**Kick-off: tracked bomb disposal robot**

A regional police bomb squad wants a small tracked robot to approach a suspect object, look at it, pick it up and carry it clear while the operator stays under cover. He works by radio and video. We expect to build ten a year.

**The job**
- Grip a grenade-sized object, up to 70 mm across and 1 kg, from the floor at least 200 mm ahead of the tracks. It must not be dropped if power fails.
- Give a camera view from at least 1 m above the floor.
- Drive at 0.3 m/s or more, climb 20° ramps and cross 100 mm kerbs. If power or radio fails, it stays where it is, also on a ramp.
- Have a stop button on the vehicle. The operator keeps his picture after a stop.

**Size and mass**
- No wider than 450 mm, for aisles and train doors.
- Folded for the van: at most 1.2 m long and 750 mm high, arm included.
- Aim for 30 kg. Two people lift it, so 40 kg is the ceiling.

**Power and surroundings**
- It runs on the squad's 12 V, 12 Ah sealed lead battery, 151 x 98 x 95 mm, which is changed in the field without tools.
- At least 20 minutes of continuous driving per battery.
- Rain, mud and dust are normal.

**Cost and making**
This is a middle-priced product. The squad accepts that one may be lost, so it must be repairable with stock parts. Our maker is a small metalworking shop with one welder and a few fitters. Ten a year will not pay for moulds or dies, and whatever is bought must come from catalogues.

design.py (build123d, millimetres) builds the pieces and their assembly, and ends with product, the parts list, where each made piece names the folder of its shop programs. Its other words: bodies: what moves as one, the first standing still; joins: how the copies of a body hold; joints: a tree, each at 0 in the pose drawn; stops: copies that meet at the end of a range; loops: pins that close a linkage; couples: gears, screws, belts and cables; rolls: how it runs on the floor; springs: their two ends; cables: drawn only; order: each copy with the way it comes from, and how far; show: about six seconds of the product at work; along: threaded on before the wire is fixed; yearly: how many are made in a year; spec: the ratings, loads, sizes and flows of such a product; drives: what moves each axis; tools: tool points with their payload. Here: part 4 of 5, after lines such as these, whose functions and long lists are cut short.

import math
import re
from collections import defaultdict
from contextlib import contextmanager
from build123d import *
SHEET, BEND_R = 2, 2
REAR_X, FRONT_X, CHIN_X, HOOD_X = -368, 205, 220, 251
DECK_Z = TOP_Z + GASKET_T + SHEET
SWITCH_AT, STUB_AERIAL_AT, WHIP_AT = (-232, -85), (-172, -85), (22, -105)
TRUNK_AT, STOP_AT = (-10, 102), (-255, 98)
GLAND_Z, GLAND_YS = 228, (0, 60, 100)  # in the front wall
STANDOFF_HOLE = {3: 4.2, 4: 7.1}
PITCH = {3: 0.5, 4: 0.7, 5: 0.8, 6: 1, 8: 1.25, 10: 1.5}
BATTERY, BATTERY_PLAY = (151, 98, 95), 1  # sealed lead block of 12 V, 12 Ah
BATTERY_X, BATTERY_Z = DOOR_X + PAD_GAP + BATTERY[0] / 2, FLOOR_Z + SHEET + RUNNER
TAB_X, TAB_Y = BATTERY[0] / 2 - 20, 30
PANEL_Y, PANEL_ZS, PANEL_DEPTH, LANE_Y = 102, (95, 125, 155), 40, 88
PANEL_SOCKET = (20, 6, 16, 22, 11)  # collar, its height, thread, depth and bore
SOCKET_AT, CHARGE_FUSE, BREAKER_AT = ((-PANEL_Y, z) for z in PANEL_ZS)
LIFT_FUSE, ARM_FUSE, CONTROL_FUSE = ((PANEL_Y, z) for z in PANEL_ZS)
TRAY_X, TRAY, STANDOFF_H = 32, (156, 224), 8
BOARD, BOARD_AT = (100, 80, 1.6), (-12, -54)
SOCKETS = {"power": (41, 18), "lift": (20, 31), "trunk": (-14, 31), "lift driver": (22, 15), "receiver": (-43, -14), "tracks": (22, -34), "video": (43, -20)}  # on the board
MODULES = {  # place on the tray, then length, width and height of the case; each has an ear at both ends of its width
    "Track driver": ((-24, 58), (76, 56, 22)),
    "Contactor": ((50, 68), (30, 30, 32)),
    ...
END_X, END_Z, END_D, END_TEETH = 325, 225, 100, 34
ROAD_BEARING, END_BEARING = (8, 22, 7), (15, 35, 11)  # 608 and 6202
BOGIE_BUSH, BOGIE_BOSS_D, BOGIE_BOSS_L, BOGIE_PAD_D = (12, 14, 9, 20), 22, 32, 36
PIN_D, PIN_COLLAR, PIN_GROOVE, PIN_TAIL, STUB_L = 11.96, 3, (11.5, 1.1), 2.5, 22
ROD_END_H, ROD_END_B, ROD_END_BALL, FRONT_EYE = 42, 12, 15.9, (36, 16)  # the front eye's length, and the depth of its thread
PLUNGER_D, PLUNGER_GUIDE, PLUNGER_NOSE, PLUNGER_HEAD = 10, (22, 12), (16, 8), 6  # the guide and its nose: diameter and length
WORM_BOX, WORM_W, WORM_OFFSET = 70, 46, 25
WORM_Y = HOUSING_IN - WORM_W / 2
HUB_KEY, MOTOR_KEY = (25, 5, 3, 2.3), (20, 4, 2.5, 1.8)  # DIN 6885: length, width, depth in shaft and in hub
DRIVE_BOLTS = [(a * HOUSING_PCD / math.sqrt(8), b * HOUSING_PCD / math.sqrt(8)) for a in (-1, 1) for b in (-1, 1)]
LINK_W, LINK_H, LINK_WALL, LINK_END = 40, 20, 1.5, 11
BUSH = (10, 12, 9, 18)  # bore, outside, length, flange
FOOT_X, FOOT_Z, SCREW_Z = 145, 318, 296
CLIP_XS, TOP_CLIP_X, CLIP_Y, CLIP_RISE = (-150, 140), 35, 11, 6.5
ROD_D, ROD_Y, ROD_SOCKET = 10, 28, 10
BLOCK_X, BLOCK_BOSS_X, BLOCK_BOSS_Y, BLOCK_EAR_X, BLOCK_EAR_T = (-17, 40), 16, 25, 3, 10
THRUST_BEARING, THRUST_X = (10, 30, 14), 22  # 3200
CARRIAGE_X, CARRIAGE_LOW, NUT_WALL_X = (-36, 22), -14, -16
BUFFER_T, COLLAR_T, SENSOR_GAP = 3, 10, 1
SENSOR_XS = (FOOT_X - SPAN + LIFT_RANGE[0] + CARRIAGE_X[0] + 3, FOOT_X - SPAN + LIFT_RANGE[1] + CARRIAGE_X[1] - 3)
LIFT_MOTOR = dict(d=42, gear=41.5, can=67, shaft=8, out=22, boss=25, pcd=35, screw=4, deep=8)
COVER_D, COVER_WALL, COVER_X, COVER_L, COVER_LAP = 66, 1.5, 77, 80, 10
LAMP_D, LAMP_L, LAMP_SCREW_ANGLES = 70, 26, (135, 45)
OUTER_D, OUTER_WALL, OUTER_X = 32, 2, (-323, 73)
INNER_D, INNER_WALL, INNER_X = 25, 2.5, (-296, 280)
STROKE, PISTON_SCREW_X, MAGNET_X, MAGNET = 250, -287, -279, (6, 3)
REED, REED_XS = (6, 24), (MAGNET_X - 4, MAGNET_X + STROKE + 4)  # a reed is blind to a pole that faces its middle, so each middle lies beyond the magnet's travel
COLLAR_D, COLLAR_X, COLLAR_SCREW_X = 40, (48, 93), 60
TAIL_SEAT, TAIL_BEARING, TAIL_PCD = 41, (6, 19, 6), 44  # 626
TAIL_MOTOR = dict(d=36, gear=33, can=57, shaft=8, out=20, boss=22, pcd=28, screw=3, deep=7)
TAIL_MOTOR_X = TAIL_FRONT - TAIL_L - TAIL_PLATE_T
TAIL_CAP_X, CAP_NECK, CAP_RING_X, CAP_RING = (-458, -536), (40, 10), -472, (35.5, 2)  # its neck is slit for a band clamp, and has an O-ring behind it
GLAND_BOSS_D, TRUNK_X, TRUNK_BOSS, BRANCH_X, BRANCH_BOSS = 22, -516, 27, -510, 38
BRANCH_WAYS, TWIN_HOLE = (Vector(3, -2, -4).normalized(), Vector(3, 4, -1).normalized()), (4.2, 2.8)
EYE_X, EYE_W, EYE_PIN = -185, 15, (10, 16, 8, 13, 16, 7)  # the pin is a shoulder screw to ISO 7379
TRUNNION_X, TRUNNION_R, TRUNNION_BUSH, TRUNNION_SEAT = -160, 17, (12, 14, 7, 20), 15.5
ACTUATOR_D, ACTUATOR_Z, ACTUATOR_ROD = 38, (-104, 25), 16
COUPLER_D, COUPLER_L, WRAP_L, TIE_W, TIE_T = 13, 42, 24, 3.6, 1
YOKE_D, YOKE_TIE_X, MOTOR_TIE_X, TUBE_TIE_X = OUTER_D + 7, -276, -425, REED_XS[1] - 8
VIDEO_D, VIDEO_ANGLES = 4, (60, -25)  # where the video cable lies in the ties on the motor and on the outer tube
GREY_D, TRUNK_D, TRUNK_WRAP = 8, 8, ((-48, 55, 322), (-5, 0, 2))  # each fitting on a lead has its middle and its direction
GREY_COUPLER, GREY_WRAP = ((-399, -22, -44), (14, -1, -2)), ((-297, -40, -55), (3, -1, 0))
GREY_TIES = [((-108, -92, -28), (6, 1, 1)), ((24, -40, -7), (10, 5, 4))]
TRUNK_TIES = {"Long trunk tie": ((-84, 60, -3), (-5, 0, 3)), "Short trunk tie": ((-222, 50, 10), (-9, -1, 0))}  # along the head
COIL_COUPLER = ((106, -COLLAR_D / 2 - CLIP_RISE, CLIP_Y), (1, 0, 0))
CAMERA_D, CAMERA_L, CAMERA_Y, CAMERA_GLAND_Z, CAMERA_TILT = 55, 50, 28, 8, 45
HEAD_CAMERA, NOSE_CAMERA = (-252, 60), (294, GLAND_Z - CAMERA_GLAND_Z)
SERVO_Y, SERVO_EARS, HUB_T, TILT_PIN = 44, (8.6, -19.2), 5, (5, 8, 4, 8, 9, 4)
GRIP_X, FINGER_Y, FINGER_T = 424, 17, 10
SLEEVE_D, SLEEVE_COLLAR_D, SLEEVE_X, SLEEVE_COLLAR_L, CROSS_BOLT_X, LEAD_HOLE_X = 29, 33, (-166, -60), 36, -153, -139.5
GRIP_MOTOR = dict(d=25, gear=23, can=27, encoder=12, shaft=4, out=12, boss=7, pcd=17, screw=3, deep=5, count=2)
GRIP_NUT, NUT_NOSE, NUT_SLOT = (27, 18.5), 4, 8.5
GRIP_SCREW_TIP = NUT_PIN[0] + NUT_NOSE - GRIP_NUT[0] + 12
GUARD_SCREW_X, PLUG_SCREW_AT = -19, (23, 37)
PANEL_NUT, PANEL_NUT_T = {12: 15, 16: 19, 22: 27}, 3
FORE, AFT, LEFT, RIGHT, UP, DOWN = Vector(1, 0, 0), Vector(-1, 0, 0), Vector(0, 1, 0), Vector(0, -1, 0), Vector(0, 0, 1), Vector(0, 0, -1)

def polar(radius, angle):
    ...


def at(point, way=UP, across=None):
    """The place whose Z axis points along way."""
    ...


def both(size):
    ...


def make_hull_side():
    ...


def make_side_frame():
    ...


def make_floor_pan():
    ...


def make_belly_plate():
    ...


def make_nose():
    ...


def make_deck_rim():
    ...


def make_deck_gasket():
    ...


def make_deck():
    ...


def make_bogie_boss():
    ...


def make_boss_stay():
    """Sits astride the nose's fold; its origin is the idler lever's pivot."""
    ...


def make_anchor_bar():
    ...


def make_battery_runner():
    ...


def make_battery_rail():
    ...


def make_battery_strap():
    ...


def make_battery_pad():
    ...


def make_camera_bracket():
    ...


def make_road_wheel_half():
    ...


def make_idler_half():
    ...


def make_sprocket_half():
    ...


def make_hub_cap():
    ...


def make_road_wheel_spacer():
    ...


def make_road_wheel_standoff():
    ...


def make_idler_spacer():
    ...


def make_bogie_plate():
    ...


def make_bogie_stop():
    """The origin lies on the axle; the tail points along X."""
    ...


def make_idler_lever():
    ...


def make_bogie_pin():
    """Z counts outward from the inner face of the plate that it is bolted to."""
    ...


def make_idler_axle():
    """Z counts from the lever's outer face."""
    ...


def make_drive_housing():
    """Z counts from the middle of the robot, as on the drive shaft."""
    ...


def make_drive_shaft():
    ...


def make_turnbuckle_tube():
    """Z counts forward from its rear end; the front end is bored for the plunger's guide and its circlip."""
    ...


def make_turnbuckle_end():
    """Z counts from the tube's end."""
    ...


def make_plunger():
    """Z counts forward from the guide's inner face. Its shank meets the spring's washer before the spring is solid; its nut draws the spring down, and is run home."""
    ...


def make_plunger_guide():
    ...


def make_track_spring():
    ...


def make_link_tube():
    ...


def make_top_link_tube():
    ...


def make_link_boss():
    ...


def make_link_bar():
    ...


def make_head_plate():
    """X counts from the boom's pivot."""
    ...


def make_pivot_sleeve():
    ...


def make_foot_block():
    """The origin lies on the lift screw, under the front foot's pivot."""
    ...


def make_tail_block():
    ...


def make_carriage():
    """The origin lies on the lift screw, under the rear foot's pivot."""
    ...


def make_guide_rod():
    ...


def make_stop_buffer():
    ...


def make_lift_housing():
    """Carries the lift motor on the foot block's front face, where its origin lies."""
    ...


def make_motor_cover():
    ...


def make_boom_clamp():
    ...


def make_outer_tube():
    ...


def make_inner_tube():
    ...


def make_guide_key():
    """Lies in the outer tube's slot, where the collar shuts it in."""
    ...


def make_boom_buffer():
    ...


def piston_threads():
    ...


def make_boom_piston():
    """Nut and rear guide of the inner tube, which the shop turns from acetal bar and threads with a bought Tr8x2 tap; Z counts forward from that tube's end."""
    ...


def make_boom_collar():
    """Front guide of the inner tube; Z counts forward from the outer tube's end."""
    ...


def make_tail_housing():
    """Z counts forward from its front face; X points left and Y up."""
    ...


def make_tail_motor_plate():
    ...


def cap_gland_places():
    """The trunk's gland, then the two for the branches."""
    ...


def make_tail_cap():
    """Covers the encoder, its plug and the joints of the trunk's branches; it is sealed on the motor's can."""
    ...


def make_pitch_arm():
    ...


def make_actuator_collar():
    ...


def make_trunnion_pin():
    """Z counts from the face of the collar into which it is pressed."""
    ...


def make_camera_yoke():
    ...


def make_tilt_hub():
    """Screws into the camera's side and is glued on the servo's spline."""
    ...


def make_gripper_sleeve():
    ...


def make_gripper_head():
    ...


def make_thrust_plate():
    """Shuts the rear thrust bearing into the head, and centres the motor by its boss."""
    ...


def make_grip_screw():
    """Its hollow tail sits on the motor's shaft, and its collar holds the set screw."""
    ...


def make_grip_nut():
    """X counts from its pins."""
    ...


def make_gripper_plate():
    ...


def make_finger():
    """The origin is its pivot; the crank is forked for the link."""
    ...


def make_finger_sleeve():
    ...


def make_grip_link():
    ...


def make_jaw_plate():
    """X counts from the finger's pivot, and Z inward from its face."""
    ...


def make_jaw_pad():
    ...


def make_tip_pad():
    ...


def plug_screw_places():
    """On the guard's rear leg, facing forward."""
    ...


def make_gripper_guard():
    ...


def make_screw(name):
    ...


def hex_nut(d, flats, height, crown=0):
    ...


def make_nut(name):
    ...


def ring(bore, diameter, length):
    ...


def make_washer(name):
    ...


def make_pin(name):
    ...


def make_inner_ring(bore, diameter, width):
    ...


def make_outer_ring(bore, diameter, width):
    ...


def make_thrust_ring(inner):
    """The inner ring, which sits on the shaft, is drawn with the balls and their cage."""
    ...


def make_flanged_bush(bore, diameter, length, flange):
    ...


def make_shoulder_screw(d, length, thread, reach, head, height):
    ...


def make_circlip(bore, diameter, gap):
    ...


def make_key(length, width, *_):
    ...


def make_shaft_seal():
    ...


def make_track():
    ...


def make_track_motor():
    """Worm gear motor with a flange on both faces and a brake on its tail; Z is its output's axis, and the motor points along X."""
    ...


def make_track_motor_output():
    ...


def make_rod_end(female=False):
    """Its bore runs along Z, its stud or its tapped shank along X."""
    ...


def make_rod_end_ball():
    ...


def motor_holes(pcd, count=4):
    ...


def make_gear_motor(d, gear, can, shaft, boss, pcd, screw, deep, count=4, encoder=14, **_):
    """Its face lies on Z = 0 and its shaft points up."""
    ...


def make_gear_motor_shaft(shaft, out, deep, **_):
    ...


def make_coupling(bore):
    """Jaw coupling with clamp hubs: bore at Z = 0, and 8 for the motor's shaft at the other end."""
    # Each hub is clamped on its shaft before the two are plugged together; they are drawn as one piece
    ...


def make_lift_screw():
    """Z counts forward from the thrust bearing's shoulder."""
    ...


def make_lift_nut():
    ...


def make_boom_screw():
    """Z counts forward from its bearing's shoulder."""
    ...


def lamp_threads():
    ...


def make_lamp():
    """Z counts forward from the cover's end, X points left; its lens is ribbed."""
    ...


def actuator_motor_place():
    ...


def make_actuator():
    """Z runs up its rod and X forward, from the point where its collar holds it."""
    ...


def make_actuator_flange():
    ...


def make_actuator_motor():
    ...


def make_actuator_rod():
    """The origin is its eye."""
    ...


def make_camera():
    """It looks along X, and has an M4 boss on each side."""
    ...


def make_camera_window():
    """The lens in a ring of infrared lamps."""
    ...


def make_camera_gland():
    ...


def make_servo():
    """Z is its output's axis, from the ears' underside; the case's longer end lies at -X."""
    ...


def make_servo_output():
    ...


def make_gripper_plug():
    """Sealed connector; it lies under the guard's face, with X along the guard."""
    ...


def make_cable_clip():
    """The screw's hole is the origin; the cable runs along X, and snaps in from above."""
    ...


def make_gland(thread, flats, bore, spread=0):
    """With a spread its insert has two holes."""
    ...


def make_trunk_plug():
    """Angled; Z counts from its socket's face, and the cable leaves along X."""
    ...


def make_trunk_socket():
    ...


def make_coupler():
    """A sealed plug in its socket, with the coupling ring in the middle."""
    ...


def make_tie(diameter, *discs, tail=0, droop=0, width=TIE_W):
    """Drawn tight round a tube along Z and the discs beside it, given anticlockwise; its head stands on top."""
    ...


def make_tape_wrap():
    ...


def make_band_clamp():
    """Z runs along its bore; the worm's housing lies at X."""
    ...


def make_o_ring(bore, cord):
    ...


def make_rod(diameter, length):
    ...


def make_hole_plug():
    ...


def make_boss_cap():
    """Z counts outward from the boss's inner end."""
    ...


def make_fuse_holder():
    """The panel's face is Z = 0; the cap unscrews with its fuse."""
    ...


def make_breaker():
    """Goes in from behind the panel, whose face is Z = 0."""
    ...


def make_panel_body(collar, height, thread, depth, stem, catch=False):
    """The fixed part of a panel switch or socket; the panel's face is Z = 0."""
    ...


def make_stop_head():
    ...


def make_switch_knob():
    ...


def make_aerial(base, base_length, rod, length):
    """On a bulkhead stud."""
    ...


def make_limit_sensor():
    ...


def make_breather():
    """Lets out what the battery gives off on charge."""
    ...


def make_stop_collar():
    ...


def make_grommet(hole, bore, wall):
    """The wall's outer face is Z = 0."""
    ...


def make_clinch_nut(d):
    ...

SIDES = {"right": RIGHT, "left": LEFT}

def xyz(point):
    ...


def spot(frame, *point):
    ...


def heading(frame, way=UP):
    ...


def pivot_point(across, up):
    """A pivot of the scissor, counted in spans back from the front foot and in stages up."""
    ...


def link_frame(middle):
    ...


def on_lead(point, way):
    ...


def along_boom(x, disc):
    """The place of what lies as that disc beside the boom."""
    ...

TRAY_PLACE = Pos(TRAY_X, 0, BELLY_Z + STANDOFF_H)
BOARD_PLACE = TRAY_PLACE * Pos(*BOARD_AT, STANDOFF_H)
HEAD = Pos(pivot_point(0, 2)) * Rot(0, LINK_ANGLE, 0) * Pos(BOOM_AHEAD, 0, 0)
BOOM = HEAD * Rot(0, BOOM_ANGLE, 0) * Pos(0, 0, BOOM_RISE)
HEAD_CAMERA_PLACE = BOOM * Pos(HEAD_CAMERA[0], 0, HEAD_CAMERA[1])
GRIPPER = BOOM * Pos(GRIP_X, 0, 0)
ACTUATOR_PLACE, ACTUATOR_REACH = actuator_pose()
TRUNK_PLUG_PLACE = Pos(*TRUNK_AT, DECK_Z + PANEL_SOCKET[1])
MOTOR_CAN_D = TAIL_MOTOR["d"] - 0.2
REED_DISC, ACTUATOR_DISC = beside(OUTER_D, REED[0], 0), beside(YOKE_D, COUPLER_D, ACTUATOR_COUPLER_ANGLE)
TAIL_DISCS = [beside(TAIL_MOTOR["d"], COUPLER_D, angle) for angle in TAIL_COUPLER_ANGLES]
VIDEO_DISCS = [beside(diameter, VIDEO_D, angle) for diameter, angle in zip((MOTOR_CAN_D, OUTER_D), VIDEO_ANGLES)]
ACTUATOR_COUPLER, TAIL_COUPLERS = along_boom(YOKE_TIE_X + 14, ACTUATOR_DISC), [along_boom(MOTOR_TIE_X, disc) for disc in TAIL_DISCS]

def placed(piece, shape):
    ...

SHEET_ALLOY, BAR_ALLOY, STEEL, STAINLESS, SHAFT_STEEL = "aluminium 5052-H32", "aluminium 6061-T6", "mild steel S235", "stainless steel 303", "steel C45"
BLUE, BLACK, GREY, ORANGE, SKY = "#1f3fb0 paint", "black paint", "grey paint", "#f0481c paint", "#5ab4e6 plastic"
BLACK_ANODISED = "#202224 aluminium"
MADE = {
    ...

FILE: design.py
    "Road wheel half": (BAR_ALLOY, "aluminium"),
    "Hub cap": (BAR_ALLOY, "aluminium"),
    "Road wheel spacer": (BAR_ALLOY, "aluminium"),
    "Road wheel standoff": (BAR_ALLOY, "aluminium"),
    "Idler spacer": (BAR_ALLOY, "aluminium"),
    "Bogie plate": (SHEET_ALLOY, GREY),
    "Bogie pin": (SHAFT_STEEL, "blackened steel"),
    "Idler lever": (STEEL, BLACK),
    "Idler axle": (SHAFT_STEEL, "blackened steel"),
    "Turnbuckle tube": (BAR_ALLOY, ORANGE),
    "Turnbuckle end": (BAR_ALLOY, ORANGE),
    "Plunger": (STAINLESS, "stainless steel"),
    "Plunger guide": ("acetal (POM)", "#f0481c plastic"),
    "Track spring": ("stainless steel 304", "stainless steel"),
    "Foot block": (BAR_ALLOY, BLACK),
    "Tail block": (BAR_ALLOY, BLACK),
    "Carriage": (BAR_ALLOY, BLACK),
    "Guide rod": ("hardened shaft steel", "steel"),
    "Stop buffer": ("rubber NBR", "black rubber"),
    "Lift housing": ("PA12", ORANGE),
    "Motor cover": (BAR_ALLOY, BLACK),
    "Link tube": (STEEL, BLACK),
    "Top link tube": (STEEL, BLACK),
    "Link boss": (STEEL, BLACK),
    "Link bar": ("structural steel S355", BLACK),
    "Head plate": ("structural steel S355", BLACK),
    "Pivot sleeve": (STAINLESS, "stainless steel"),
    "Trunnion pin": (SHAFT_STEEL, "blackened steel"),
    "Actuator collar": (BAR_ALLOY, BLACK_ANODISED),
    "Boom clamp": (BAR_ALLOY, BLACK),
    "Outer tube": (BAR_ALLOY, BLACK),
    "Inner tube": (BAR_ALLOY, "#9a9c9e aluminium"),
    "Guide key": ("brass C360", "brass"),
    "Boom buffer": ("rubber NBR", "black rubber"),
    "Boom collar": ("acetal (POM)", SKY),
    "Tail housing": (BAR_ALLOY, BLUE),
    "Tail motor plate": (SHEET_ALLOY, BLUE),
    "Tail cap": ("PA12", SKY),
    "Pitch arm": (BAR_ALLOY, BLACK_ANODISED),
    "Camera yoke": ("PA12", "black plastic"),
    "Tilt hub": ("brass C360", "brass"),
    "Gripper sleeve": (BAR_ALLOY, "aluminium"),
    "Gripper head": (BAR_ALLOY, "aluminium"),
    "Grip screw": (STAINLESS, "stainless steel"),
    "Grip nut": ("brass C360", "brass"),
    "Grip link": ("stainless steel 304", "stainless steel"),
    "Gripper plate": (SHEET_ALLOY, "aluminium"),
    "Finger": (BAR_ALLOY, "dark grey paint"),
    "Finger sleeve": ("brass C360", "brass"),
    "Jaw plate": ("stainless steel 304", "dark grey paint"),
    "Jaw pad": ("rubber NBR", "black rubber"),
    "Tip pad": ("rubber NBR", "black rubber"),
    "Gripper guard": (SHEET_ALLOY, "aluminium"),
    "Thrust plate": ("stainless steel 304", "stainless steel"),
    "Bogie stop": (SHEET_ALLOY, "aluminium"),
    "Terminal cover": ("PA12", "black plastic"),
}
STANDARD = {
    "Cap screw": "ISO4762",
    "Button screw": "ISO7380",
    "Sunk screw": "ISO10642",
    "Set screw": "ISO4026",
    "Tapping screw": "TAPPING",
    "Lock nut": "ISO10511",
    "Thin nut": "ISO4035",
    "Clinch nut": "CLINCH",
    "Washer": "ISO7089",
    "Dowel": "ISO2338",
    "Magnet": "MAGNET",
    "O-ring": "ORING",
    "Standoff": "STANDOFF",
}


def thread(male, d, pitch, start, end, **hand):
    return {"male": male, "d": d, "pitch": pitch, "from": xyz(start), "to": xyz(end), **hand}


def tapped(d, depth, *places):
    return [thread(False, d, PITCH[d], place.position, spot(place, 0, 0, -depth)) for place in places]


def bought(name, material, finish, grams, threads=()):
    return {"bought": name, "material": material, "finish": finish, "grams": grams, **({"threads": list(threads)} if threads else {})}

def gear_motor(piece, name, grams, shaft_grams, sizes):
    holes_in_face = tapped(sizes["screw"], sizes["deep"], *[Pos(hole) for hole in motor_holes(sizes["pcd"], sizes.get("count", 4))])
    return {piece: bought(name, "steel", "zinc steel", grams, holes_in_face), piece + " shaft": bought(name, "steel", "steel", shaft_grams)}


def shoulder_screw(name, grams, sizes):
    return bought(name, "alloy steel", "blackened steel", grams, [thread(True, sizes[2], PITCH[sizes[2]], (0, 0, -2), (0, 0, -sizes[3]))])


def panel_nut(d, flats):
    return bought(f"thin panel nut M{d}x1.5, hexagon {flats}", "brass", "nickel", round(0.025 * (0.87 * flats**2 - 0.79 * d**2), 1), [thread(False, d, 1.5, (0, 0, 0), (0, 0, PANEL_NUT_T))])


def panel_thread(d, pitch=1.5, length=13):
    return [thread(True, d, pitch, (0, 0, 0), (0, 0, -length))]


TRACK_MOTOR = "worm gear motor 12 V 80 W, 50:1, 85 rpm, 5 N m, hollow output 11 with keyway, with a spring brake of 0.5 N m"
ACTUATOR = "linear actuator 12 V 300 N, holds 1200 N, stroke 100, self-locking, with end switches and potentiometer"
ROD_END, TRUNK_CONNECTOR = "ball rod end, bore 8, right-hand stud M8", "sealed connector M16, 16 poles, 3 A, panel socket and angled plug"
FRONT_ROD_END = "ball rod end, bore 8, right-hand tapped shank M8"
GRIP_THRUST = "thrust ball bearing F6-12M, 6 x 12 x 4.5"
CAMERA = "weatherproof camera 12 V 3 W with infrared lamps"
LIFT_SET, BOOM_SET = "stock lead screw Tr12x2 with bronze flange nut, ends turned in the shop", "stock lead screw Tr8x2 and acetal bar, ends and piston nut turned in the shop"
STOP_BUTTON, MAIN_SWITCH = "sealed emergency stop switch 22 mm, 12 V 6 A, latching, 2 NC", "battery isolator switch 12 V 100 A, 22 mm"
SERVO, THRUST = "waterproof micro servo 5 V, 13 g, metal gears, 0.18 N m, without horn", "double-row angular ball bearing 3200-2RS, 10 x 30 x 14"
TIES = {"Yoke tie": ("3.6 x 250", "black"), "Motor tie": ("3.6 x 200", "black"), "Tube tie": ("3.6 x 140", "black"), "Lead tie": ("3.6 x 100", "black"), "Sleeve tie": ("2.5 x 160", "white")}
TIES |= dict.fromkeys(("Inner tube tie", *TRUNK_TIES), TIES["Lead tie"])
BOUGHT = {
    "Track": {**bought("polyurethane timing belt HTD 8M, 40 wide, steel cords, endless with 232 teeth, 1856 long, with welded cleats", "rubber", "black rubber", 660), "flexible": True},
    "Track motor": bought(TRACK_MOTOR, "aluminium", "dark grey paint", 1530, tapped(5, 12, *[at((x, y, way.Z * WORM_W / 2), way) for x, y in DRIVE_BOLTS for way in (UP, DOWN)])),
    "Track motor output": bought(TRACK_MOTOR, "steel", "steel", 66),
    "Shaft seal": bought("rotary shaft seal 20 x 35 x 7, type A, nbr", "rubber", "black rubber", 10),
    "Shaft circlip": bought("retaining ring for a 15 mm shaft, 1 thick", "spring steel", "blackened steel", 0.7),
    "Bore circlip": bought("retaining ring for a 19 mm bore, 1 thick", "spring steel", "blackened steel", 0.8),
    "Hub key": bought("parallel key DIN6885 A 5 x 5 x 25, steel C45", "steel", "steel", 4.7),
    "Motor key": bought("parallel key DIN6885 A 4 x 4 x 20, steel C45", "steel", "steel", 2.4),
    "Pin circlip": bought("retaining ring for a 12 mm shaft, 1 thick", "spring steel", "blackened steel", 0.5),
    "Guide circlip": bought("retaining ring for a 22 mm bore, 1 thick", "spring steel", "blackened steel", 1),
    "Shim ring": bought("shim ring DIN 988, 12 x 18 x 1", "steel", "steel", 1.1),
    "Boss cap": bought("rubber end cap for a 22 mm tube", "rubber", "black rubber", 2),
    "Thumb screw": bought("knurled thumb screw M5x16, high type, DIN 464", "stainless steel", "stainless steel", 16, [thread(True, 5, PITCH[5], (0, 0, 0), (0, 0, -16))]),
    "Door spacer": bought("aluminium round spacer M5 x 4, plain, outside 10", "aluminium", "aluminium", 0.6),
    "Eye pin": shoulder_screw("shoulder screw 10 x 16, M8, ISO 7379, 12.9", 24, EYE_PIN),
    "Tilt pin": shoulder_screw("shoulder screw 5 x 8, M4, 12.9", 3.8, TILT_PIN),
    "Bogie bush": bought("flanged composite bush 12 x 14 x 9, flange 20", "bronze", "bronze", 4),
    "Pivot bush": bought("flanged composite bush 10 x 12 x 9, flange 18", "bronze", "bronze", 3.4),
    "Tail bush": bought("flanged composite bush 8 x 10 x 9.5, flange 15", "bronze", "bronze", 2.7),
    "Trunnion bush": bought("flanged composite bush 12 x 14 x 7, flange 20", "bronze", "bronze", 3.5),
    "Bearing F6-12M outer ring": bought(GRIP_THRUST, "bearing steel", "steel", 0.8),
    "Bearing F6-12M inner ring": bought(GRIP_THRUST, "bearing steel", "steel", 1.4),
    "Rod end": bought(ROD_END, "zinc steel", ORANGE, 26, [thread(True, 8, 1.25, (ROD_END_H, 0, 0), (17, 0, 0))]),
    "Rod end ball": bought(ROD_END, "bearing steel", "steel", 10),
    "Front rod end": bought(FRONT_ROD_END, "zinc steel", ORANGE, 36, tapped(8, FRONT_EYE[1], at((FRONT_EYE[0], 0, 0), FORE))),
    "Front rod end ball": bought(FRONT_ROD_END, "bearing steel", "steel", 10),
    "Jam nut": {"bought": "ISO4035 M8"},
    "Bearing 3200 outer ring": bought(THRUST, "bearing steel", "steel", 37),
    "Bearing 3200 inner ring": bought(THRUST, "bearing steel", "steel", 14),
    "Lift screw": bought(LIFT_SET, "steel", "steel", 410, [thread(True, 10, 1, (0, 0, THRUST_BEARING[2] - 1), (0, 0, THRUST_BEARING[2] + 12))]),
    "Lift nut": bought(LIFT_SET, "bronze", "bronze", 55),
    "Boom screw": bought(BOOM_SET, "stainless steel", "stainless steel", 100, [thread(True, 6, 1, (0, 0, 1 - TAIL_BEARING[2]), (0, 0, -15))]),
    "Boom piston": bought(BOOM_SET, "acetal", "white plastic", 28, tapped(3, 5.5, *piston_threads())),
    "Lift coupling": bought("jaw coupling 20 x 25, clamp hubs 8 and 8, 5 N m", "aluminium", "aluminium", 18),
    "Boom coupling": bought("jaw coupling 20 x 25, clamp hubs 6 and 8, 5 N m", "aluminium", "aluminium", 19),
    "Stop collar": bought("set collar DIN 705 A 10 x 20 x 10", "steel", "blackened steel", 17, tapped(5, 5, at((10, 0, COLLAR_T / 2), FORE))),
    **gear_motor("Lift motor", "planetary gear motor 42 mm, 12 V 42 W, 150 rpm, 2 N m, with encoder", 650, 11, LIFT_MOTOR),
    **gear_motor("Boom motor", "planetary gear motor 36 mm, 12 V 25 W, 300 rpm, 0.6 N m, with encoder", 370, 10, TAIL_MOTOR),
    **gear_motor("Grip motor", "spur gear motor 25 mm, 12 V 7 W, 99:1, 100 rpm, 0.4 N m, with encoder", 103, 1.5, GRIP_MOTOR),
    "Actuator": bought(ACTUATOR, "aluminium", "#2c2e30 paint", 420),
    "Actuator flange": bought(ACTUATOR, "aluminium", "aluminium", 30),
    "Actuator motor": bought(ACTUATOR, "steel", "#55585c paint", 200),
    "Actuator rod": bought(ACTUATOR, "steel", "chrome", 90),
    "Tilt servo": bought(SERVO, "ABS", "black plastic", 12.4),
    "Tilt servo output": bought(SERVO, "brass", "brass", 1),
    "Camera": bought(CAMERA, "aluminium", BLACK, 150, tapped(4, 10, *[at(way * CAMERA_Y, way) for way in SIDES.values()])),
    "Camera window": bought(CAMERA, "glass", "#5c4a70 plastic", 8),
    "Camera gland": bought(CAMERA, "brass", "nickel", 16),
    "Lamp": bought("LED lamp 12 V 2 W, red, 70 mm", "PC", "#d8283c plastic", 70, tapped(3, 6.35, *lamp_threads())),
    "Gripper plug": bought("sealed connector, 6 poles, 5 A, with its plug", "PA6", "white plastic", 22, tapped(3, 7, Pos(), Pos(PLUG_SCREW_AT[1] - PLUG_SCREW_AT[0], 0, 0))),
    "Cover grommet": bought("rubber grommet, hole 12, cable 6.5", "rubber", "black rubber", 0.7),
    "Sleeve grommet": bought("rubber grommet, hole 6, cable 3", "rubber", "black rubber", 0.2),
    "Cable clip": bought("cable clip 8 mm, nylon", "PA6", SKY, 1.4),
    "Hole plug": bought("rubber plug for an 8 mm hole", "rubber", "black rubber", 0.5),
    "Band clamp": bought("worm-drive hose clamp 32 to 50, 9 wide", "stainless steel", "stainless steel", 17),
    "Reed switch": bought("sealed reed switch 6 x 24, 12 V 0.5 A, with its lead", "PA6", "black plastic", 2),
    "Gripper coupler": bought("sealed cable plug and socket, 6 poles, 3 A, metal", "brass", "nickel", 24),
    "Actuator coupler": bought("sealed cable plug and socket, 5 poles, 5 A", "aluminium", "#6b6a45 paint", 12),
    "Lead coupler": bought("sealed cable plug and socket, 6 poles, 2 A", "PA6", "black plastic", 7),
    "Trunk socket": bought(TRUNK_CONNECTOR, "zinc", "nickel", 16, panel_thread(16)),
    "Trunk plug": bought(TRUNK_CONNECTOR, "zinc", "nickel", 45),
    "Tape wrap": bought("self-fusing silicone tape, 24 wide, wound on", "rubber", "#5ab4e6 rubber", 1.5),
    **{piece: {**bought(f"cable tie {size}, nylon", "PA6", f"{colour} plastic", 1), "flexible": True} for piece, (size, colour) in TIES.items()},
    "Battery": bought("sealed lead battery 12 V 12 Ah, 151 x 98 x 95", "ABS", "dark grey plastic", 3800),
    "Track driver": bought("dual motor driver 12 V, 2 x 25 A, with current limit, two brake outputs and screw terminals", "aluminium", "black plastic", 110),
    "Contactor": bought("contactor relay 12 V 70 A, with screw terminals", "PA6", "black plastic", 45),
    "Lift driver": bought("motor driver 12 V 15 A, PWM, with current limit set by an input, limit-switch inputs and screw terminals", "aluminium", "black plastic", 40),
    "Breaker": bought("thermal circuit breaker 12 V 40 A, push to reset, sealed bush M12", "PA6", "black plastic", 30, [thread(True, 12, 1.5, (0, 0, 8), (0, 0, -SHEET))]),
    "Fuse holder": bought("sealed panel fuse holder 12 V 16 A, 16 mm, with its fuse 6.3 x 32", "PA6", "black plastic", 12, panel_thread(16)),
    "Radio receiver": bought("radio receiver 5 V, 8 channels, with failsafe", "ABS", "black plastic", 15),
    "Video transmitter": bought("video transmitter 12 V 4 W, two inputs with a select line, on-screen display, filtered supply", "aluminium", "aluminium", 35),
    "Stop button": bought(STOP_BUTTON, "PA6", "yellow plastic", 35, panel_thread(22)),
    "Stop button head": bought(STOP_BUTTON, "PA6", "red plastic", 12),
    "Main switch": bought(MAIN_SWITCH, "PA6", "black plastic", 70, panel_thread(22)),
    "Main switch knob": bought(MAIN_SWITCH, "PA6", "black plastic", 18),
    "Charging socket": bought("panel socket 16 mm, 2 poles, 12 V 10 A, with cap", "zinc", "nickel", 14, panel_thread(16)),
    "Breather": bought("membrane breather plug M12x1.5", "PA6", "black plastic", 2, panel_thread(12, 1.5, 8)),
    "Video aerial": bought("stub aerial 5.8 GHz on a bulkhead stud M6", "TPE", "black plastic", 10, panel_thread(6, 1, 12)),
    "Command aerial": bought("whip aerial 433 MHz on a bulkhead stud M6", "stainless steel", "stainless steel", 12, panel_thread(6, 1, 12)),
    "Limit sensor": bought("inductive sensor M8x1, 12 V, 2 mm on all metals, NPN, NC", "stainless steel", "stainless steel", 10, panel_thread(8, 1, 30)),
    "Gland M12": bought("sealed gland M12x1.5 for cable of 3 to 6.5", "PA6", "black plastic", 4, panel_thread(12, 1.5, 8)),
    "Gland M16": bought("sealed gland M16x1.5 for cable of 5 to 10", "PA6", SKY, 6.5, panel_thread(16, 1.5, 8)),
    "Twin gland": bought("sealed gland M16x1.5 for two cables of 3 to 4", "PA6", SKY, 6.5, panel_thread(16, 1.5, 8)),
    **{f"Panel nut M{d}": panel_nut(d, flats) for d, flats in PANEL_NUT.items()},
}


def standard_name(piece):
    kind, size = piece.rsplit(" ", 1)
    return f"BEARING {piece.split()[1]}" if piece.startswith("Bearing") else f"{STANDARD[kind]} {size}"


def folder_of(piece):
    return re.sub(r"\W", "_", piece.lower())


def describe(piece):
    if piece in MADE:
        return {"folder": folder_of(piece), "material": MADE[piece][0], "finish": MADE[piece][1], **PLANNED.get(piece, {})}
    return BOUGHT.get(piece) or {"bought": standard_name(piece)}


PLANNED = {
    "Tail cap": {"threads": [thread(False, 16, 1.5, place.position, spot(place, 0, 0, -13)) for place in cap_gland_places()]},
    "Grip screw": {"threads": [thread(True, 6, 1, (0, 0, GRIP_SCREW_TIP), (0, 0, GRIP_SCREW_TIP - 16))]},
    "Grip nut": {"threads": tapped(6, 14.5, at((NUT_NOSE - GRIP_NUT[0], 0, 0), AFT))},
}

# Cables


def on(body, frame, *points):
    """Points of a cable's way in a frame of that body; a fourth entry is the cable's direction there."""
    return [[body, xyz(spot(frame, *p[:3])), *[xyz(heading(frame, way)) for way in p[3:]]] for p in points]


def inside(*points):
    return on("hull", Pos(), *points)


def cable(diameter, colour, *stretches):
    return {"d": diameter, "finish": f"{colour} rubber", "through": [point for stretch in stretches for point in stretch]}


def terminal(module, x, y, way):
    (place_x, place_y), (_, _, height) = MODULES[module]
    return (*spot(TRAY_PLACE, place_x + x, place_y + y, SHEET + height + 4), way)


def socket(name, way):
    return (*spot(BOARD_PLACE, *SOCKETS[name], BOARD[2] + 7), way)


def jumper(diameter, colour, start, end, rise):
    """A lead that arches from one terminal to another."""
    top = (Vector(start[:3]) + Vector(end[:3])) / 2 + UP * rise
    return cable(diameter, colour, inside(start, (*top,), end))


def through_front(y, way):
    return [(x, y, GLAND_Z, way) for x in (FRONT_X - 12, FRONT_X + 22)[:: int(way.X)]]


def through_clip(x, face, way):
    return [(x + end, 0, face * (LINK_H / 2 + CLIP_RISE), way) for end in both(8)[:: int(way.X)]]


def coil(start, end, turns, radius=7):
    """Points on a helix round the line from start to end."""
    frame, length = at(start, Vector(end) - Vector(start), LEFT), math.dist(start, end)
    return [(*spot(frame, *polar(radius, 90 * k), length * k / (4 * turns)),) for k in range(1, 4 * turns)]


def holder(place, side, way, depth=PANEL_DEPTH):
    """The upper (side 1) or lower (side -1) terminal of what stands in the rear wall."""
    return (REAR_X + depth, place[0], place[1] + 3 * side, way)


def from_panel(diameter, colour, start, end, top):
    """A lead from the rear wall to the tray: inboard of the bogie's boss, and under the track motor."""
    y, z = math.copysign(LANE_Y, start[1]), start[2]
    return cable(diameter, colour, inside(start, (-280, y, z, FORE), (-130, y, z, FORE), (end[0] - 35, (y + 3 * end[1]) / 4, top), end))


def supply_cables():
    tab_x, tab_z = BATTERY_X - TAB_X, BATTERY_Z + BATTERY[2] + 3
    (switch_x, switch_y), (stop_x, stop_y) = SWITCH_AT, STOP_AT
    live, switched, ground = terminal("Contactor", 6, 6, DOWN), terminal("Contactor", -6, 6, DOWN), terminal("Track driver", 28, -16, DOWN)
    return [
        cable(4, "red", inside((tab_x, -TAB_Y, tab_z, RIGHT), (tab_x, -52, tab_z, RIGHT), (-334, -76, 170), (-310, -80, 166), (-302, -96, 161), holder(BREAKER_AT, 1, AFT))),
        cable(4, "red", inside(holder(BREAKER_AT, -1, FORE), (-250, -112, 152), (-160, -114, 166), (-132, -106, 215), (-170, -92, 248), (switch_x + 8.6, switch_y - 4, 250, AFT))),
        cable(4, "red", inside((switch_x + 8.6, switch_y + 4, 250, FORE), (-170, -78, 250), (-60, -40, 236), (55, 55, 175), live)),
        jumper(4, "red", terminal("Contactor", -6, 6, UP), terminal("Track driver", 28, 16, DOWN), 22),
        cable(4, "black", inside((tab_x, TAB_Y, tab_z, LEFT), (tab_x, 52, tab_z, LEFT), (-332, 72, 168), (-280, 74, 150, FORE), (-130, 70, 150, FORE), (5, 48, 138), ground)),
        jumper(3, "black", terminal("Track driver", 28, -20, UP), socket("power", DOWN), 40),
        jumper(3, "black", terminal("Track driver", 24, -20, UP), terminal("Lift driver", -20, 9, DOWN), 20),
        from_panel(2.5, "red", holder(LIFT_FUSE, 1, FORE), switched, 140),
        from_panel(2.5, "red", holder(LIFT_FUSE, -1, FORE), terminal("Lift driver", -12, 9, DOWN), 128),
        from_panel(2.5, "red", holder(ARM_FUSE, 1, FORE), switched, 150),
        from_panel(2.5, "red", holder(ARM_FUSE, -1, FORE), socket("power", DOWN), 146),
        from_panel(2.5, "red", holder(CONTROL_FUSE, 1, FORE), live, 162),
        from_panel(2, "red", holder(CONTROL_FUSE, -1, FORE), socket("power", DOWN), 156),
        cable(2.5, "red", inside(holder(BREAKER_AT, 1, FORE), (-306, -112, 143, DOWN), holder(CHARGE_FUSE, 1, AFT))),
        cable(2.5, "red", inside(holder(CHARGE_FUSE, -1, FORE), (-312, -PANEL_Y, 110, DOWN), holder(SOCKET_AT, 1, AFT, PANEL_SOCKET[3]))),
        from_panel(2.5, "black", holder(SOCKET_AT, -1, FORE, PANEL_SOCKET[3]), ground, 134),
        cable(2, "red", inside(socket("power", UP), (25, 10, 175), (-80, 88, 228), (-190, stop_y - 4, 236), (stop_x + 8.6, stop_y - 4, 236, AFT))),
        cable(2, "blue", inside((stop_x + 8.6, stop_y + 4, 236, FORE), (-190, stop_y + 4, 236), (-80, 96, 226), (60, 72, 165), terminal("Contactor", 6, -8, DOWN))),
        jumper(2, "black", terminal("Contactor", -6, -8, UP), terminal("Track driver", 28, -12, DOWN), 20),
    ]


def hull_cables():
    stud_x, lamp_x = -END_X + 140, FOOT_X + BLOCK_X[1] + COVER_X + COVER_L + LAMP_L - 9
    wires = [
        jumper(3, "grey", terminal("Radio receiver", -14, 0, UP), socket("receiver", DOWN), 36),
        jumper(3, "grey", socket("tracks", UP), terminal("Track driver", 0, -20, DOWN), 55),
        jumper(3, "grey", socket("lift driver", UP), terminal("Lift driver", -12, -9, DOWN), 30),
        jumper(3, "grey", socket("lift", UP), terminal("Lift driver", 14, -9, DOWN), 36),
        jumper(3, "grey", socket("video", UP), terminal("Video transmitter", 0, -8, DOWN), 16),
        cable(TRUNK_D, "black", inside(socket("trunk", UP), (0, 30, 165), (*TRUNK_AT, DECK_Z - PANEL_SOCKET[3], UP))),
        cable(3, "black", inside((*WHIP_AT, DECK_Z - 12, DOWN), (22, -55, 170), terminal("Radio receiver", 14, 0, DOWN))),
        cable(3, "black", inside((*STUB_AERIAL_AT, DECK_Z - 12, DOWN), (-150, -92, 241), (-60, -100, 225), (70, -78, 160), terminal("Video transmitter", 0, -18, DOWN))),
        cable(4, "black", inside((NOSE_CAMERA[0] - CAMERA_L / 2, 0, GLAND_Z, AFT), *through_front(GLAND_YS[0], AFT), (115, -35, 185), terminal("Video transmitter", 0, 6, DOWN))),
        cable(6, "black", inside(terminal("Lift driver", 20, 0, UP), (108, 26, 190), (155, 55, 226), *through_front(GLAND_YS[1], FORE), (270, 72, 240), (298, 72, 280), (302, 36, SCREW_Z, RIGHT), (302, LIFT_MOTOR["d"] / 2, SCREW_Z, RIGHT))),
    ]
    for side, colour in ((1, "red"), (-1, "black")):
        wires += [
            cable(2, colour, inside((302, LIFT_MOTOR["d"] / 2, SCREW_Z + 2 * side), (318, 24, SCREW_Z + 3 * side), *[(x, 23, SCREW_Z + 3 * side, FORE) for x in (334, lamp_x)])),
            cable(7, "black", inside(terminal("Track driver", -28, 14 * side, UP), (-32, 40 + 30 * side, 170), (-75, 65 * side, 218), (stud_x, WORM_Y * side, END_Z + 11, AFT))),
        ]
    for x, low, pole in zip(SENSOR_XS, (234, 228), both(4)):
        wires.append(cable(3, "black", inside((x, ROD_Y, SCREW_Z + CARRIAGE_LOW - SENSOR_GAP - 30, DOWN), (x + 20, ROD_Y - 3, low), (-75, 15, 215), (45, 10, 160), terminal("Lift driver", pole, 0, DOWN))))
    return wires


def through(fitting, length):
    """Where a lead enters and leaves a fitting that lies along Z."""
    return [(*spot(fitting, 0, 0, z), heading(fitting)) for z in both(length / 2)]


def out_of_cap(gland, side):
    """A branch, from its joint inside the tail cap out through one hole of a twin gland."""
    return [(TRUNK_X, 0, 0)] + [(*spot(gland, side * TWIN_HOLE[1], 0, z), heading(gland)) for z in (16 - BRANCH_BOSS, 21)]


def boom_cables():
    upper, top = link_frame(pivot_point(0.5, 1.5)), link_frame(pivot_point(0.75, 2.25))
    motor_end, (_, right, left) = TAIL_MOTOR_X - TAIL_MOTOR["gear"] - TAIL_MOTOR["can"] - 14, cap_gland_places()
    plug = spot(Pos(GRIP_X, 0, 0) * plug_screw_places()[0], 8, 0, -SHEET - 24)
    for_grey, for_coil, for_actuator, for_reeds, for_servo = (through(place, COUPLER_L) for place in (on_lead(*GREY_COUPLER), on_lead(*COIL_COUPLER), ACTUATOR_COUPLER, *TAIL_COUPLERS))
    ties, clip = [through(on_lead(*tie), 8) for tie in GREY_TIES], through(at((COLLAR_SCREW_X, *COIL_COUPLER[0][1:]), FORE), 16)
    front_tie, rear_tie = (through(on_lead(*tie), 8) for tie in TRUNK_TIES.values())
    trunk = [
        inside((*spot(TRUNK_PLUG_PLACE, 36, 0, 24), FORE), (78, 82, 300), (50, 52, 296, AFT), *through(on_lead(*TRUNK_WRAP), WRAP_L)),
        on("lower bars", Pos(), (-150, 50, 360), (-205, 38, 402), (-224, 4, 462)),
        on("upper link", upper, *through_clip(CLIP_XS[0], -1, FORE), (0, 0, -18, FORE), *through_clip(CLIP_XS[1], -1, FORE), (182, 28, -18), (190, 60, 2)),
        on("head", HEAD, *front_tie, (-120, 58, 10), *rear_tie, (-272, 32, 6)),
        on("top link", top, *through_clip(TOP_CLIP_X, 1, AFT), (-35, 0, 20), (-115, 0, 36)),
        on("boom", BOOM, (-500, 0, -243), (-552, 0, -200), (-552, 0, -125), (TRUNK_X, 0, -TRUNK_BOSS - 22, UP), (TRUNK_X, 0, 0, UP)),
    ]
    coiled = [
        on("boom", BOOM, for_coil[1], *coil((136, -27, 8), (182, -24, -38), 9, 6)),
        on("slider", BOOM, *coil((182, -24, -38), (244, -8, -88), 12, 6), *coil((244, -8, -88), (*(plug - Vector(8, 0, 5)),), 3, 6), (*plug,)),
    ]
    video = [
        on("camera", HEAD_CAMERA_PLACE, (-CAMERA_L / 2, 0, CAMERA_GLAND_Z, AFT), (-CAMERA_L / 2 - 28, 0, CAMERA_GLAND_Z, AFT)),
        on("boom", BOOM, (-340, 18, 66), (-392, 42, 44), (-440, 44, 24), (-452, 24, 18), *through(along_boom(MOTOR_TIE_X, VIDEO_DISCS[0]), 8), (-386, 17, 26), (-320, 40, 6), (-200, 40, -10), (-90, 21, -9)),
        on("boom", BOOM, *through(along_boom(TUBE_TIE_X, VIDEO_DISCS[1]), 8), (-12, 27, -8), (2, 48, -18)),
        on("head", HEAD, (22, 62, -68)),
        inside((278, 80, 335), (292, 96, 262), *coil((282, GLAND_YS[2], GLAND_Z), (238, GLAND_YS[2], GLAND_Z), 5, 12)),  # the curled length pays out as the lift rises
        inside(*through_front(GLAND_YS[2], AFT), (120, 20, 180), terminal("Video transmitter", 0, 18, DOWN)),
    ]
    on_boom = [
        (3, "black", [(TRUNK_X, 0, 0, UP), (TRUNK_X + 10, 0, 10, FORE), (motor_end, 0, 10, FORE)]),
        (4, "#5ab4e6", [*out_of_cap(right, 1), (-452, -22, -52), for_grey[0]]),
        (GREY_D, "grey", [for_grey[1], *through(on_lead(*GREY_WRAP), WRAP_L), (-180, -92, -40), *ties[0], (-40, -72, -20), *ties[1], *clip, for_coil[0]]),
        (3, "black", [*out_of_cap(right, -1), (-448, -36, -48), (-380, -36, -22), (-304, -31, -9), for_actuator[0]]),
        (3, "black", [*out_of_cap(left, 1), (-464, 46, -16), (-457, 30, -11), for_reeds[0]]),
        (3, "black", [*out_of_cap(left, -1), (-464, 48, -6), (-457, 31, 1), for_servo[0]]),
        (3, "black", [for_servo[1], (-384, 30, 8), (-320, 34, 16), (-280, 50, 24), (HEAD_CAMERA[0], SERVO_Y + 10, HEAD_CAMERA[1] - 16.7, UP)]),
        (2, "black", [for_reeds[1], (-384, 28, -9), (-318, 32, -7), (-298, 32, -1), (REED_XS[0] - 9, OUTER_D / 2 + REED[0], 0, RIGHT)]),
        (2, "black", [for_reeds[1], (-384, 27, -12), (-300, 28, -12), (-235, 24, -4), (-185, 23, 0), (-120, 19, 0), (REED_XS[1] - REED[1] / 2, *REED_DISC[:2], FORE)]),
    ]
    # The actuator's lead is curled between the boom and the actuator: it is 450 mm long, and its ends are 170 to 250 mm apart
    curl = [spot(ACTUATOR_PLACE, *point) for point in ((-48, 16, 34), (-54, -30, -22))]
    turns = coil(*curl, 6, 9)
    half = len(turns) // 2
    to_actuator = [
        on("boom", BOOM, for_actuator[1], (-226, -33, -8)),
        on("boom", Pos(), *turns[:half]),
        on("actuator", Pos(), *turns[half:]),
        on("actuator", ACTUATOR_PLACE, (-52, -42, -56), (*spot(actuator_motor_place(), -ACTUATOR_D / 2 - 6, 0, 62),)),
    ]
    to_motor = on("slider", GRIPPER, (*spot(plug_screw_places()[0], 0, 12, -12), LEFT), (-140, 24, -22), (LEAD_HOLE_X, 26, -5), (LEAD_HOLE_X, 16, 0, RIGHT), (LEAD_HOLE_X + 4, 2, 0))
    leads = [cable(diameter, colour, on("boom", BOOM, *points)) for diameter, colour, points in on_boom]
    return [cable(TRUNK_D, "black", *trunk), *leads, cable(4, "black", *coiled), cable(3, "black", *to_actuator), cable(2.5, "black", to_motor), cable(VIDEO_D, "white", *video)]


CABLES = supply_cables() + hull_cables() + boom_cables()

if __name__ == "__main__":
    assembly = Compound(
        children=[
            *placed("Floor pan", make_floor_pan()),  # Floor pan
            *placed("Clinch nut M5", make_clinch_nut(5)),  # Clinch nut M5
            *placed("Nose", make_nose()),  # Nose
            *placed("Clinch nut M4", make_clinch_nut(4)),  # Clinch nut M4
            *placed("Battery runner", make_battery_runner()),  # Battery runner
            *placed("Battery rail", make_battery_rail()),  # Battery rail
            *placed("Battery strap", make_battery_strap()),  # Battery strap
            *placed("Hull side", make_hull_side()),  # Hull side
            *placed("Anchor bar", make_anchor_bar()),  # Anchor bar
            *placed("Side frame", make_side_frame()),  # Side frame
            *placed("Bogie boss", make_bogie_boss()),  # Bogie boss
            *placed("Boss stay", make_boss_stay()),  # Boss stay
            *placed("Deck rim", make_deck_rim()),  # Deck rim
            *placed("Battery pad", make_battery_pad()),  # Battery pad
            *placed("Breather", make_breather()),  # Breather
            *placed("Panel nut M12", hex_nut(12, PANEL_NUT[12], PANEL_NUT_T)),  # Panel nut M12
            *placed("Charging socket", make_panel_body(*PANEL_SOCKET)),  # Charging socket
            *placed("Fuse holder", make_fuse_holder()),  # Fuse holder
            *placed("Panel nut M16", hex_nut(16, PANEL_NUT[16], PANEL_NUT_T)),  # Panel nut M16
            *placed("Breaker", make_breaker()),  # Breaker
            *placed("Bogie bush", make_flanged_bush(*BOGIE_BUSH)),  # Bogie bush
            *placed("Bogie plate", make_bogie_plate()),  # Bogie plate
            *placed("Bogie pin", make_bogie_pin()),  # Bogie pin
            *placed("Lock nut M10", make_nut("ISO10511 M10")),  # Lock nut M10
            *placed("Road wheel standoff", make_road_wheel_standoff()),  # Road wheel standoff
            *placed("Road wheel half", make_road_wheel_half()),  # Road wheel half
            *placed("Dowel 3x16", make_pin("ISO2338 3x16")),  # Dowel 3x16
            *placed("Bearing 608 outer ring", make_outer_ring(*ROAD_BEARING)),  # Bearing 608 outer ring
            *placed("Bearing 608 inner ring", make_inner_ring(*ROAD_BEARING)),  # Bearing 608 inner ring
            *placed("Road wheel spacer", make_road_wheel_spacer()),  # Road wheel spacer
            *placed("Button screw M8x65", make_screw("ISO7380 M8x65")),  # Button screw M8x65
            *placed("Button screw M8x75", make_screw("ISO7380 M8x75")),  # Button screw M8x75
            *placed("Bogie stop", make_bogie_stop()),  # Bogie stop
            *placed("Lock nut M8", make_nut("ISO10511 M8")),  # Lock nut M8
            *placed("Shim ring", ring(12, 18, 1)),  # Shim ring
            *placed("Pin circlip", make_circlip(PIN_GROOVE[0], 15.2, 2)),  # Pin circlip
            *placed("Boss cap", make_boss_cap()),  # Boss cap
            *placed("Idler lever", make_idler_lever()),  # Idler lever
            *placed("Idler axle", make_idler_axle()),  # Idler axle
            *placed("Idler half", make_idler_half()),  # Idler half
            *placed("Bearing 6202 outer ring", make_outer_ring(*END_BEARING)),  # Bearing 6202 outer ring
            *placed("Bearing 6202 inner ring", make_inner_ring(*END_BEARING)),  # Bearing 6202 inner ring
            *placed("Idler spacer", make_idler_spacer()),  # Idler spacer
            *placed("Hub cap", make_hub_cap()),  # Hub cap
            *placed("Sunk screw M6x16", make_screw("ISO10642 M6x16")),  # Sunk screw M6x16
            *placed("Turnbuckle tube", make_turnbuckle_tube()),  # Turnbuckle tube
            *placed("Turnbuckle end", make_turnbuckle_end()),  # Turnbuckle end
            *placed("Plunger", make_plunger()),  # Plunger
            *placed("Track spring", make_track_spring()),  # Track spring
            *placed("Washer M10", make_washer("ISO7089 M10")),  # Washer M10
            *placed("Washer M8", make_washer("ISO7089 M8")),  # Washer M8
            *placed("Plunger guide", make_plunger_guide()),  # Plunger guide
            *placed("Guide circlip", make_circlip(18, PLUNGER_GUIDE[0] + 1, 5)),  # Guide circlip
            *placed("Rod end", make_rod_end()),  # Rod end
            *placed("Rod end ball", make_rod_end_ball()),  # Rod end ball
            *placed("Front rod end", make_rod_end(female=True)),  # Front rod end
            *placed("Front rod end ball", make_rod_end_ball()),  # Front rod end ball
            *placed("Jam nut", make_nut("ISO4035 M8")),  # Jam nut
            *placed("Cap screw M8x25", make_screw("ISO4762 M8x25")),  # Cap screw M8x25
            *placed("Cap screw M8x20", make_screw("ISO4762 M8x20")),  # Cap screw M8x20
            *placed("Drive shaft", make_drive_shaft()),  # Drive shaft
            *placed("Drive housing", make_drive_housing()),  # Drive housing
            *placed("Shaft circlip", make_circlip(14.3, 18.7, 2)),  # Shaft circlip
            *placed("Shaft seal", make_shaft_seal()),  # Shaft seal
            *placed("Motor key", make_key(*MOTOR_KEY)),  # Motor key
            *placed("Hub key", make_key(*HUB_KEY)),  # Hub key
            *placed("Track motor", make_track_motor()),  # Track motor
            *placed("Track motor output", make_track_motor_output()),  # Track motor output
            *placed("Cap screw M5x55", make_screw("ISO4762 M5x55")),  # Cap screw M5x55
            *placed("Sprocket half", make_sprocket_half()),  # Sprocket half
            *placed("Track", make_track()),  # Track
            *placed("Gland M12", make_gland(12, 15, 6.4)),  # Gland M12
            *placed("Camera bracket", make_camera_bracket()),  # Camera bracket
            *placed("Button screw M4x8", make_screw("ISO7380 M4x8")),  # Button screw M4x8
            *placed("Camera", make_camera()),  # Camera
            *placed("Camera window", make_camera_window()),  # Camera window
            *placed("Camera gland", make_camera_gland()),  # Camera gland
            *placed("Deck gasket", make_deck_gasket()),  # Deck gasket
            *placed("Washer M5", make_washer("ISO7089 M5")),  # Washer M5
            *placed("Deck", make_deck()),  # Deck
            *placed("Main switch", make_panel_body(36, 24, 22, 30, 12, catch=True)),  # Main switch
            *placed("Main switch knob", make_switch_knob()),  # Main switch knob
            *placed("Stop button", make_panel_body(30, 15, 22, 45, 16)),  # Stop button
            *placed("Stop button head", make_stop_head()),  # Stop button head
            *placed("Panel nut M22", hex_nut(22, PANEL_NUT[22], PANEL_NUT_T)),  # Panel nut M22
            *placed("Video aerial", make_aerial(12, 20, 9, 59)),  # Video aerial
            *placed("Thin nut M6", make_nut("ISO4035 M6")),  # Thin nut M6
            *placed("Command aerial", make_aerial(10, 14, 3, 127)),  # Command aerial
            *placed("Trunk socket", make_trunk_socket()),  # Trunk socket
            *placed("Limit sensor", make_limit_sensor()),  # Limit sensor
            *placed("Thin nut M8x1", make_nut("ISO4035 M8x1")),  # Thin nut M8x1
            *placed("Button screw M5x10", make_screw("ISO7380 M5x10")),  # Button screw M5x10
            *placed("Foot block", make_foot_block()),  # Foot block
            *placed("Pivot bush", make_flanged_bush(*BUSH)),  # Pivot bush
            *placed("Bearing 3200 outer ring", make_outer_ring(*THRUST_BEARING)),  # Bearing 3200 outer ring
            *placed("Bearing 3200 inner ring", make_inner_ring(*THRUST_BEARING)),  # Bearing 3200 inner ring
            *placed("Guide rod", make_guide_rod()),  # Guide rod
            *placed("Stop collar", make_stop_collar()),  # Stop collar
            *placed("Stop buffer", make_stop_buffer()),  # Stop buffer
            *placed("Set screw M5x5", make_screw("ISO4026 M5x5")),  # Set screw M5x5
            *placed("Carriage", make_carriage()),  # Carriage
            *placed("Lift screw", make_lift_screw()),  # Lift screw
            *placed("Lift nut", make_lift_nut()),  # Lift nut
            *placed("Cap screw M4x12", make_screw("ISO4762 M4x12")),  # Cap screw M4x12
            *placed("Thin nut M10x1", make_nut("ISO4035 M10x1")),  # Thin nut M10x1
            *placed("Lift coupling", make_coupling(8)),  # Lift coupling
            *placed("Tail block", make_tail_block()),  # Tail block
            *placed("Tail bush", make_flanged_bush(8, 10, 9.5, 15)),  # Tail bush
            *placed("Cap screw M5x20", make_screw("ISO4762 M5x20")),  # Cap screw M5x20
            *placed("Cap screw M5x45", make_screw("ISO4762 M5x45")),  # Cap screw M5x45
            *placed("Lift housing", make_lift_housing()),  # Lift housing
            *placed("Lift motor", make_gear_motor(**LIFT_MOTOR)),  # Lift motor
            *placed("Lift motor shaft", make_gear_motor_shaft(**LIFT_MOTOR)),  # Lift motor shaft
            *placed("Cap screw M4x55", make_screw("ISO4762 M4x55")),  # Cap screw M4x55
            *placed("Motor cover", make_motor_cover()),  # Motor cover
            *placed("Cover grommet", make_grommet(12, 6.5, 2.2)),  # Cover grommet

            *placed("Tapping screw 2.9x9.5", make_screw("TAPPING 2.9x9.5")),  # Tapping screw 2.9x9.5
            *placed("Lamp", make_lamp()),  # Lamp
            *placed("Button screw M3x8", make_screw("ISO7380 M3x8")),  # Button screw M3x8
            *placed("Link tube", make_link_tube()),  # Link tube
            *placed("Link boss", make_link_boss()),  # Link boss
            *placed("Pivot sleeve", make_pivot_sleeve()),  # Pivot sleeve
            *placed("Cap screw M6x60", make_screw("ISO4762 M6x60")),  # Cap screw M6x60
            *placed("Washer M6", make_washer("ISO7089 M6")),  # Washer M6
            *placed("Lock nut M6", make_nut("ISO10511 M6")),  # Lock nut M6
            *placed("Cable clip", make_cable_clip()),  # Cable clip
            *placed("Tapping screw 2.9x6.5", make_screw("TAPPING 2.9x6.5")),  # Tapping screw 2.9x6.5
            *placed("Link bar", make_link_bar()),  # Link bar
            *placed("Top link tube", make_top_link_tube()),  # Top link tube
            *placed("Head plate", make_head_plate()),  # Head plate
            *placed("Trunnion bush", make_flanged_bush(*TRUNNION_BUSH)),  # Trunnion bush
            *placed("Outer tube", make_outer_tube()),  # Outer tube
            *placed("Inner tube", make_inner_tube()),  # Inner tube
            *placed("Boom screw", make_boom_screw()),  # Boom screw
            *placed("Boom piston", make_boom_piston()),  # Boom piston
            *placed("Magnet 6x3", make_rod(*MAGNET)),  # Magnet 6x3
            *placed("Sunk screw M3x8", make_screw("ISO10642 M3x8")),  # Sunk screw M3x8
            *placed("Pitch arm", make_pitch_arm()),  # Pitch arm
            *placed("Camera yoke", make_camera_yoke()),  # Camera yoke
            *placed("Tail housing", make_tail_housing()),  # Tail housing
            *placed("Boom buffer", make_boom_buffer()),  # Boom buffer
            *placed("Bearing 626 outer ring", make_outer_ring(*TAIL_BEARING)),  # Bearing 626 outer ring
            *placed("Bearing 626 inner ring", make_inner_ring(*TAIL_BEARING)),  # Bearing 626 inner ring
            *placed("Bore circlip", make_circlip(15.6, 20, 5)),  # Bore circlip
            *placed("Button screw M5x12", make_screw("ISO7380 M5x12")),  # Button screw M5x12
            *placed("Cap screw M3x10", make_screw("ISO4762 M3x10")),  # Cap screw M3x10
            *placed("Boom coupling", make_coupling(6)),  # Boom coupling
            *placed("Boom motor", make_gear_motor(**TAIL_MOTOR)),  # Boom motor
            *placed("Boom motor shaft", make_gear_motor_shaft(**TAIL_MOTOR)),  # Boom motor shaft
            *placed("Tail motor plate", make_tail_motor_plate()),  # Tail motor plate
            *placed("Hole plug", make_hole_plug()),  # Hole plug
            *placed("Tail cap", make_tail_cap()),  # Tail cap
            *placed("O-ring 35.5x2", make_o_ring(*CAP_RING)),  # O-ring 35.5x2
            *placed("Band clamp", make_band_clamp()),  # Band clamp
            *placed("Gland M16", make_gland(16, 19, 8.6)),  # Gland M16
            *placed("Twin gland", make_gland(16, 19, *TWIN_HOLE)),  # Twin gland
            *placed("Boom clamp", make_boom_clamp()),  # Boom clamp
            *placed("Cap screw M5x30", make_screw("ISO4762 M5x30")),  # Cap screw M5x30
            *placed("Guide key", make_guide_key()),  # Guide key
            *placed("Boom collar", make_boom_collar()),  # Boom collar
            *placed("Button screw M3x6", make_screw("ISO7380 M3x6")),  # Button screw M3x6
            *placed("Grip motor", make_gear_motor(**GRIP_MOTOR)),  # Grip motor
            *placed("Grip motor shaft", make_gear_motor_shaft(**GRIP_MOTOR)),  # Grip motor shaft
            *placed("Thrust plate", make_thrust_plate()),  # Thrust plate
            *placed("Grip screw", make_grip_screw()),  # Grip screw
            *placed("Set screw M3x3", make_screw("ISO4026 M3x3")),  # Set screw M3x3
            *placed("Bearing F6-12M outer ring", make_thrust_ring(inner=False)),  # Bearing F6-12M outer ring
            *placed("Bearing F6-12M inner ring", make_thrust_ring(inner=True)),  # Bearing F6-12M inner ring
            *placed("Gripper head", make_gripper_head()),  # Gripper head
            *placed("Cap screw M3x22", make_screw("ISO4762 M3x22")),  # Cap screw M3x22
            *placed("Gripper sleeve", make_gripper_sleeve()),  # Gripper sleeve
            *placed("Sleeve grommet", make_grommet(6, 3, 4.4)),  # Sleeve grommet
            *placed("Thin nut M3", make_nut("ISO4035 M3")),  # Thin nut M3
            *placed("Grip nut", make_grip_nut()),  # Grip nut
            *placed("Grip link", make_grip_link()),  # Grip link
            *placed("Dowel 3x14", make_pin("ISO2338 3x14")),  # Dowel 3x14
            *placed("Finger", make_finger()),  # Finger
            *placed("Jaw plate", make_jaw_plate()),  # Jaw plate
            *placed("Jaw pad", make_jaw_pad()),  # Jaw pad
            *placed("Tip pad", make_tip_pad()),  # Tip pad
            *placed("Finger sleeve", make_finger_sleeve()),  # Finger sleeve
            *placed("Dowel 3x10", make_pin("ISO2338 3x10")),  # Dowel 3x10
            *placed("Gripper plate", make_gripper_plate()),  # Gripper plate
            *placed("Button screw M4x30", make_screw("ISO7380 M4x30")),  # Button screw M4x30
            *placed("Lock nut M4", make_nut("ISO10511 M4")),  # Lock nut M4
            *placed("Button screw M4x25", make_screw("ISO7380 M4x25")),  # Button screw M4x25
            *placed("Gripper guard", make_gripper_guard()),  # Gripper guard
            *placed("Gripper plug", make_gripper_plug()),  # Gripper plug
            *placed("Washer M3", make_washer("ISO7089 M3")),  # Washer M3
            *placed("Button screw M3x5", make_screw("ISO7380 M3x5")),  # Button screw M3x5
            *placed("Sleeve tie", make_tie(SLEEVE_COLLAR_D, tail=25, width=2.5)),  # Sleeve tie
            *placed("Cap screw M4x45", make_screw("ISO4762 M4x45")),  # Cap screw M4x45
            *placed("Tilt hub", make_tilt_hub()),  # Tilt hub
            *placed("Tilt pin", make_shoulder_screw(*TILT_PIN)),  # Tilt pin
            *placed("Tilt servo", make_servo()),  # Tilt servo
            *placed("Tilt servo output", make_servo_output()),  # Tilt servo output
            *placed("Tapping screw 2.2x9.5", make_screw("TAPPING 2.2x9.5")),  # Tapping screw 2.2x9.5
            *placed("Actuator", make_actuator()),  # Actuator
            *placed("Actuator rod", make_actuator_rod()),  # Actuator rod
            *placed("Actuator flange", make_actuator_flange()),  # Actuator flange
            *placed("Actuator motor", make_actuator_motor()),  # Actuator motor
            *placed("Actuator collar", make_actuator_collar()),  # Actuator collar
            *placed("Trunnion pin", make_trunnion_pin()),  # Trunnion pin
            *placed("Eye pin", make_shoulder_screw(*EYE_PIN)),  # Eye pin
            *placed("Reed switch", make_rod(*REED)),  # Reed switch
            *placed("Actuator coupler", make_coupler()),  # Actuator coupler
            *placed("Lead coupler", make_coupler()),  # Lead coupler
            *placed("Yoke tie", make_tie(YOKE_D, ACTUATOR_DISC, (0, 0, YOKE_D / 2), REED_DISC)),  # Yoke tie
            *placed("Motor tie", make_tie(MOTOR_CAN_D, *TAIL_DISCS, VIDEO_DISCS[0])),  # Motor tie
            *placed("Tube tie", make_tie(OUTER_D, VIDEO_DISCS[1], REED_DISC)),  # Tube tie
            *placed("Gripper coupler", make_coupler()),  # Gripper coupler
            *placed("Lead tie", make_tie(GREY_D)),  # Lead tie
            *placed("Inner tube tie", make_tie(INNER_D, tail=11)),  # Inner tube tie
            *placed("Long trunk tie", make_tie(TRUNK_D, tail=45, droop=45)),  # Long trunk tie
            *placed("Short trunk tie", make_tie(TRUNK_D, tail=25, droop=25)),  # Short trunk tie
            *placed("Tape wrap", make_tape_wrap()),  # Tape wrap
            *placed("Trunk plug", make_trunk_plug()),  # Trunk plug
            *placed("Belly plate", make_belly_plate()),  # Belly plate
            *placed("Standoff M4x8", ring(4, STANDOFF_HOLE[4], STANDOFF_H)),  # Standoff M4x8
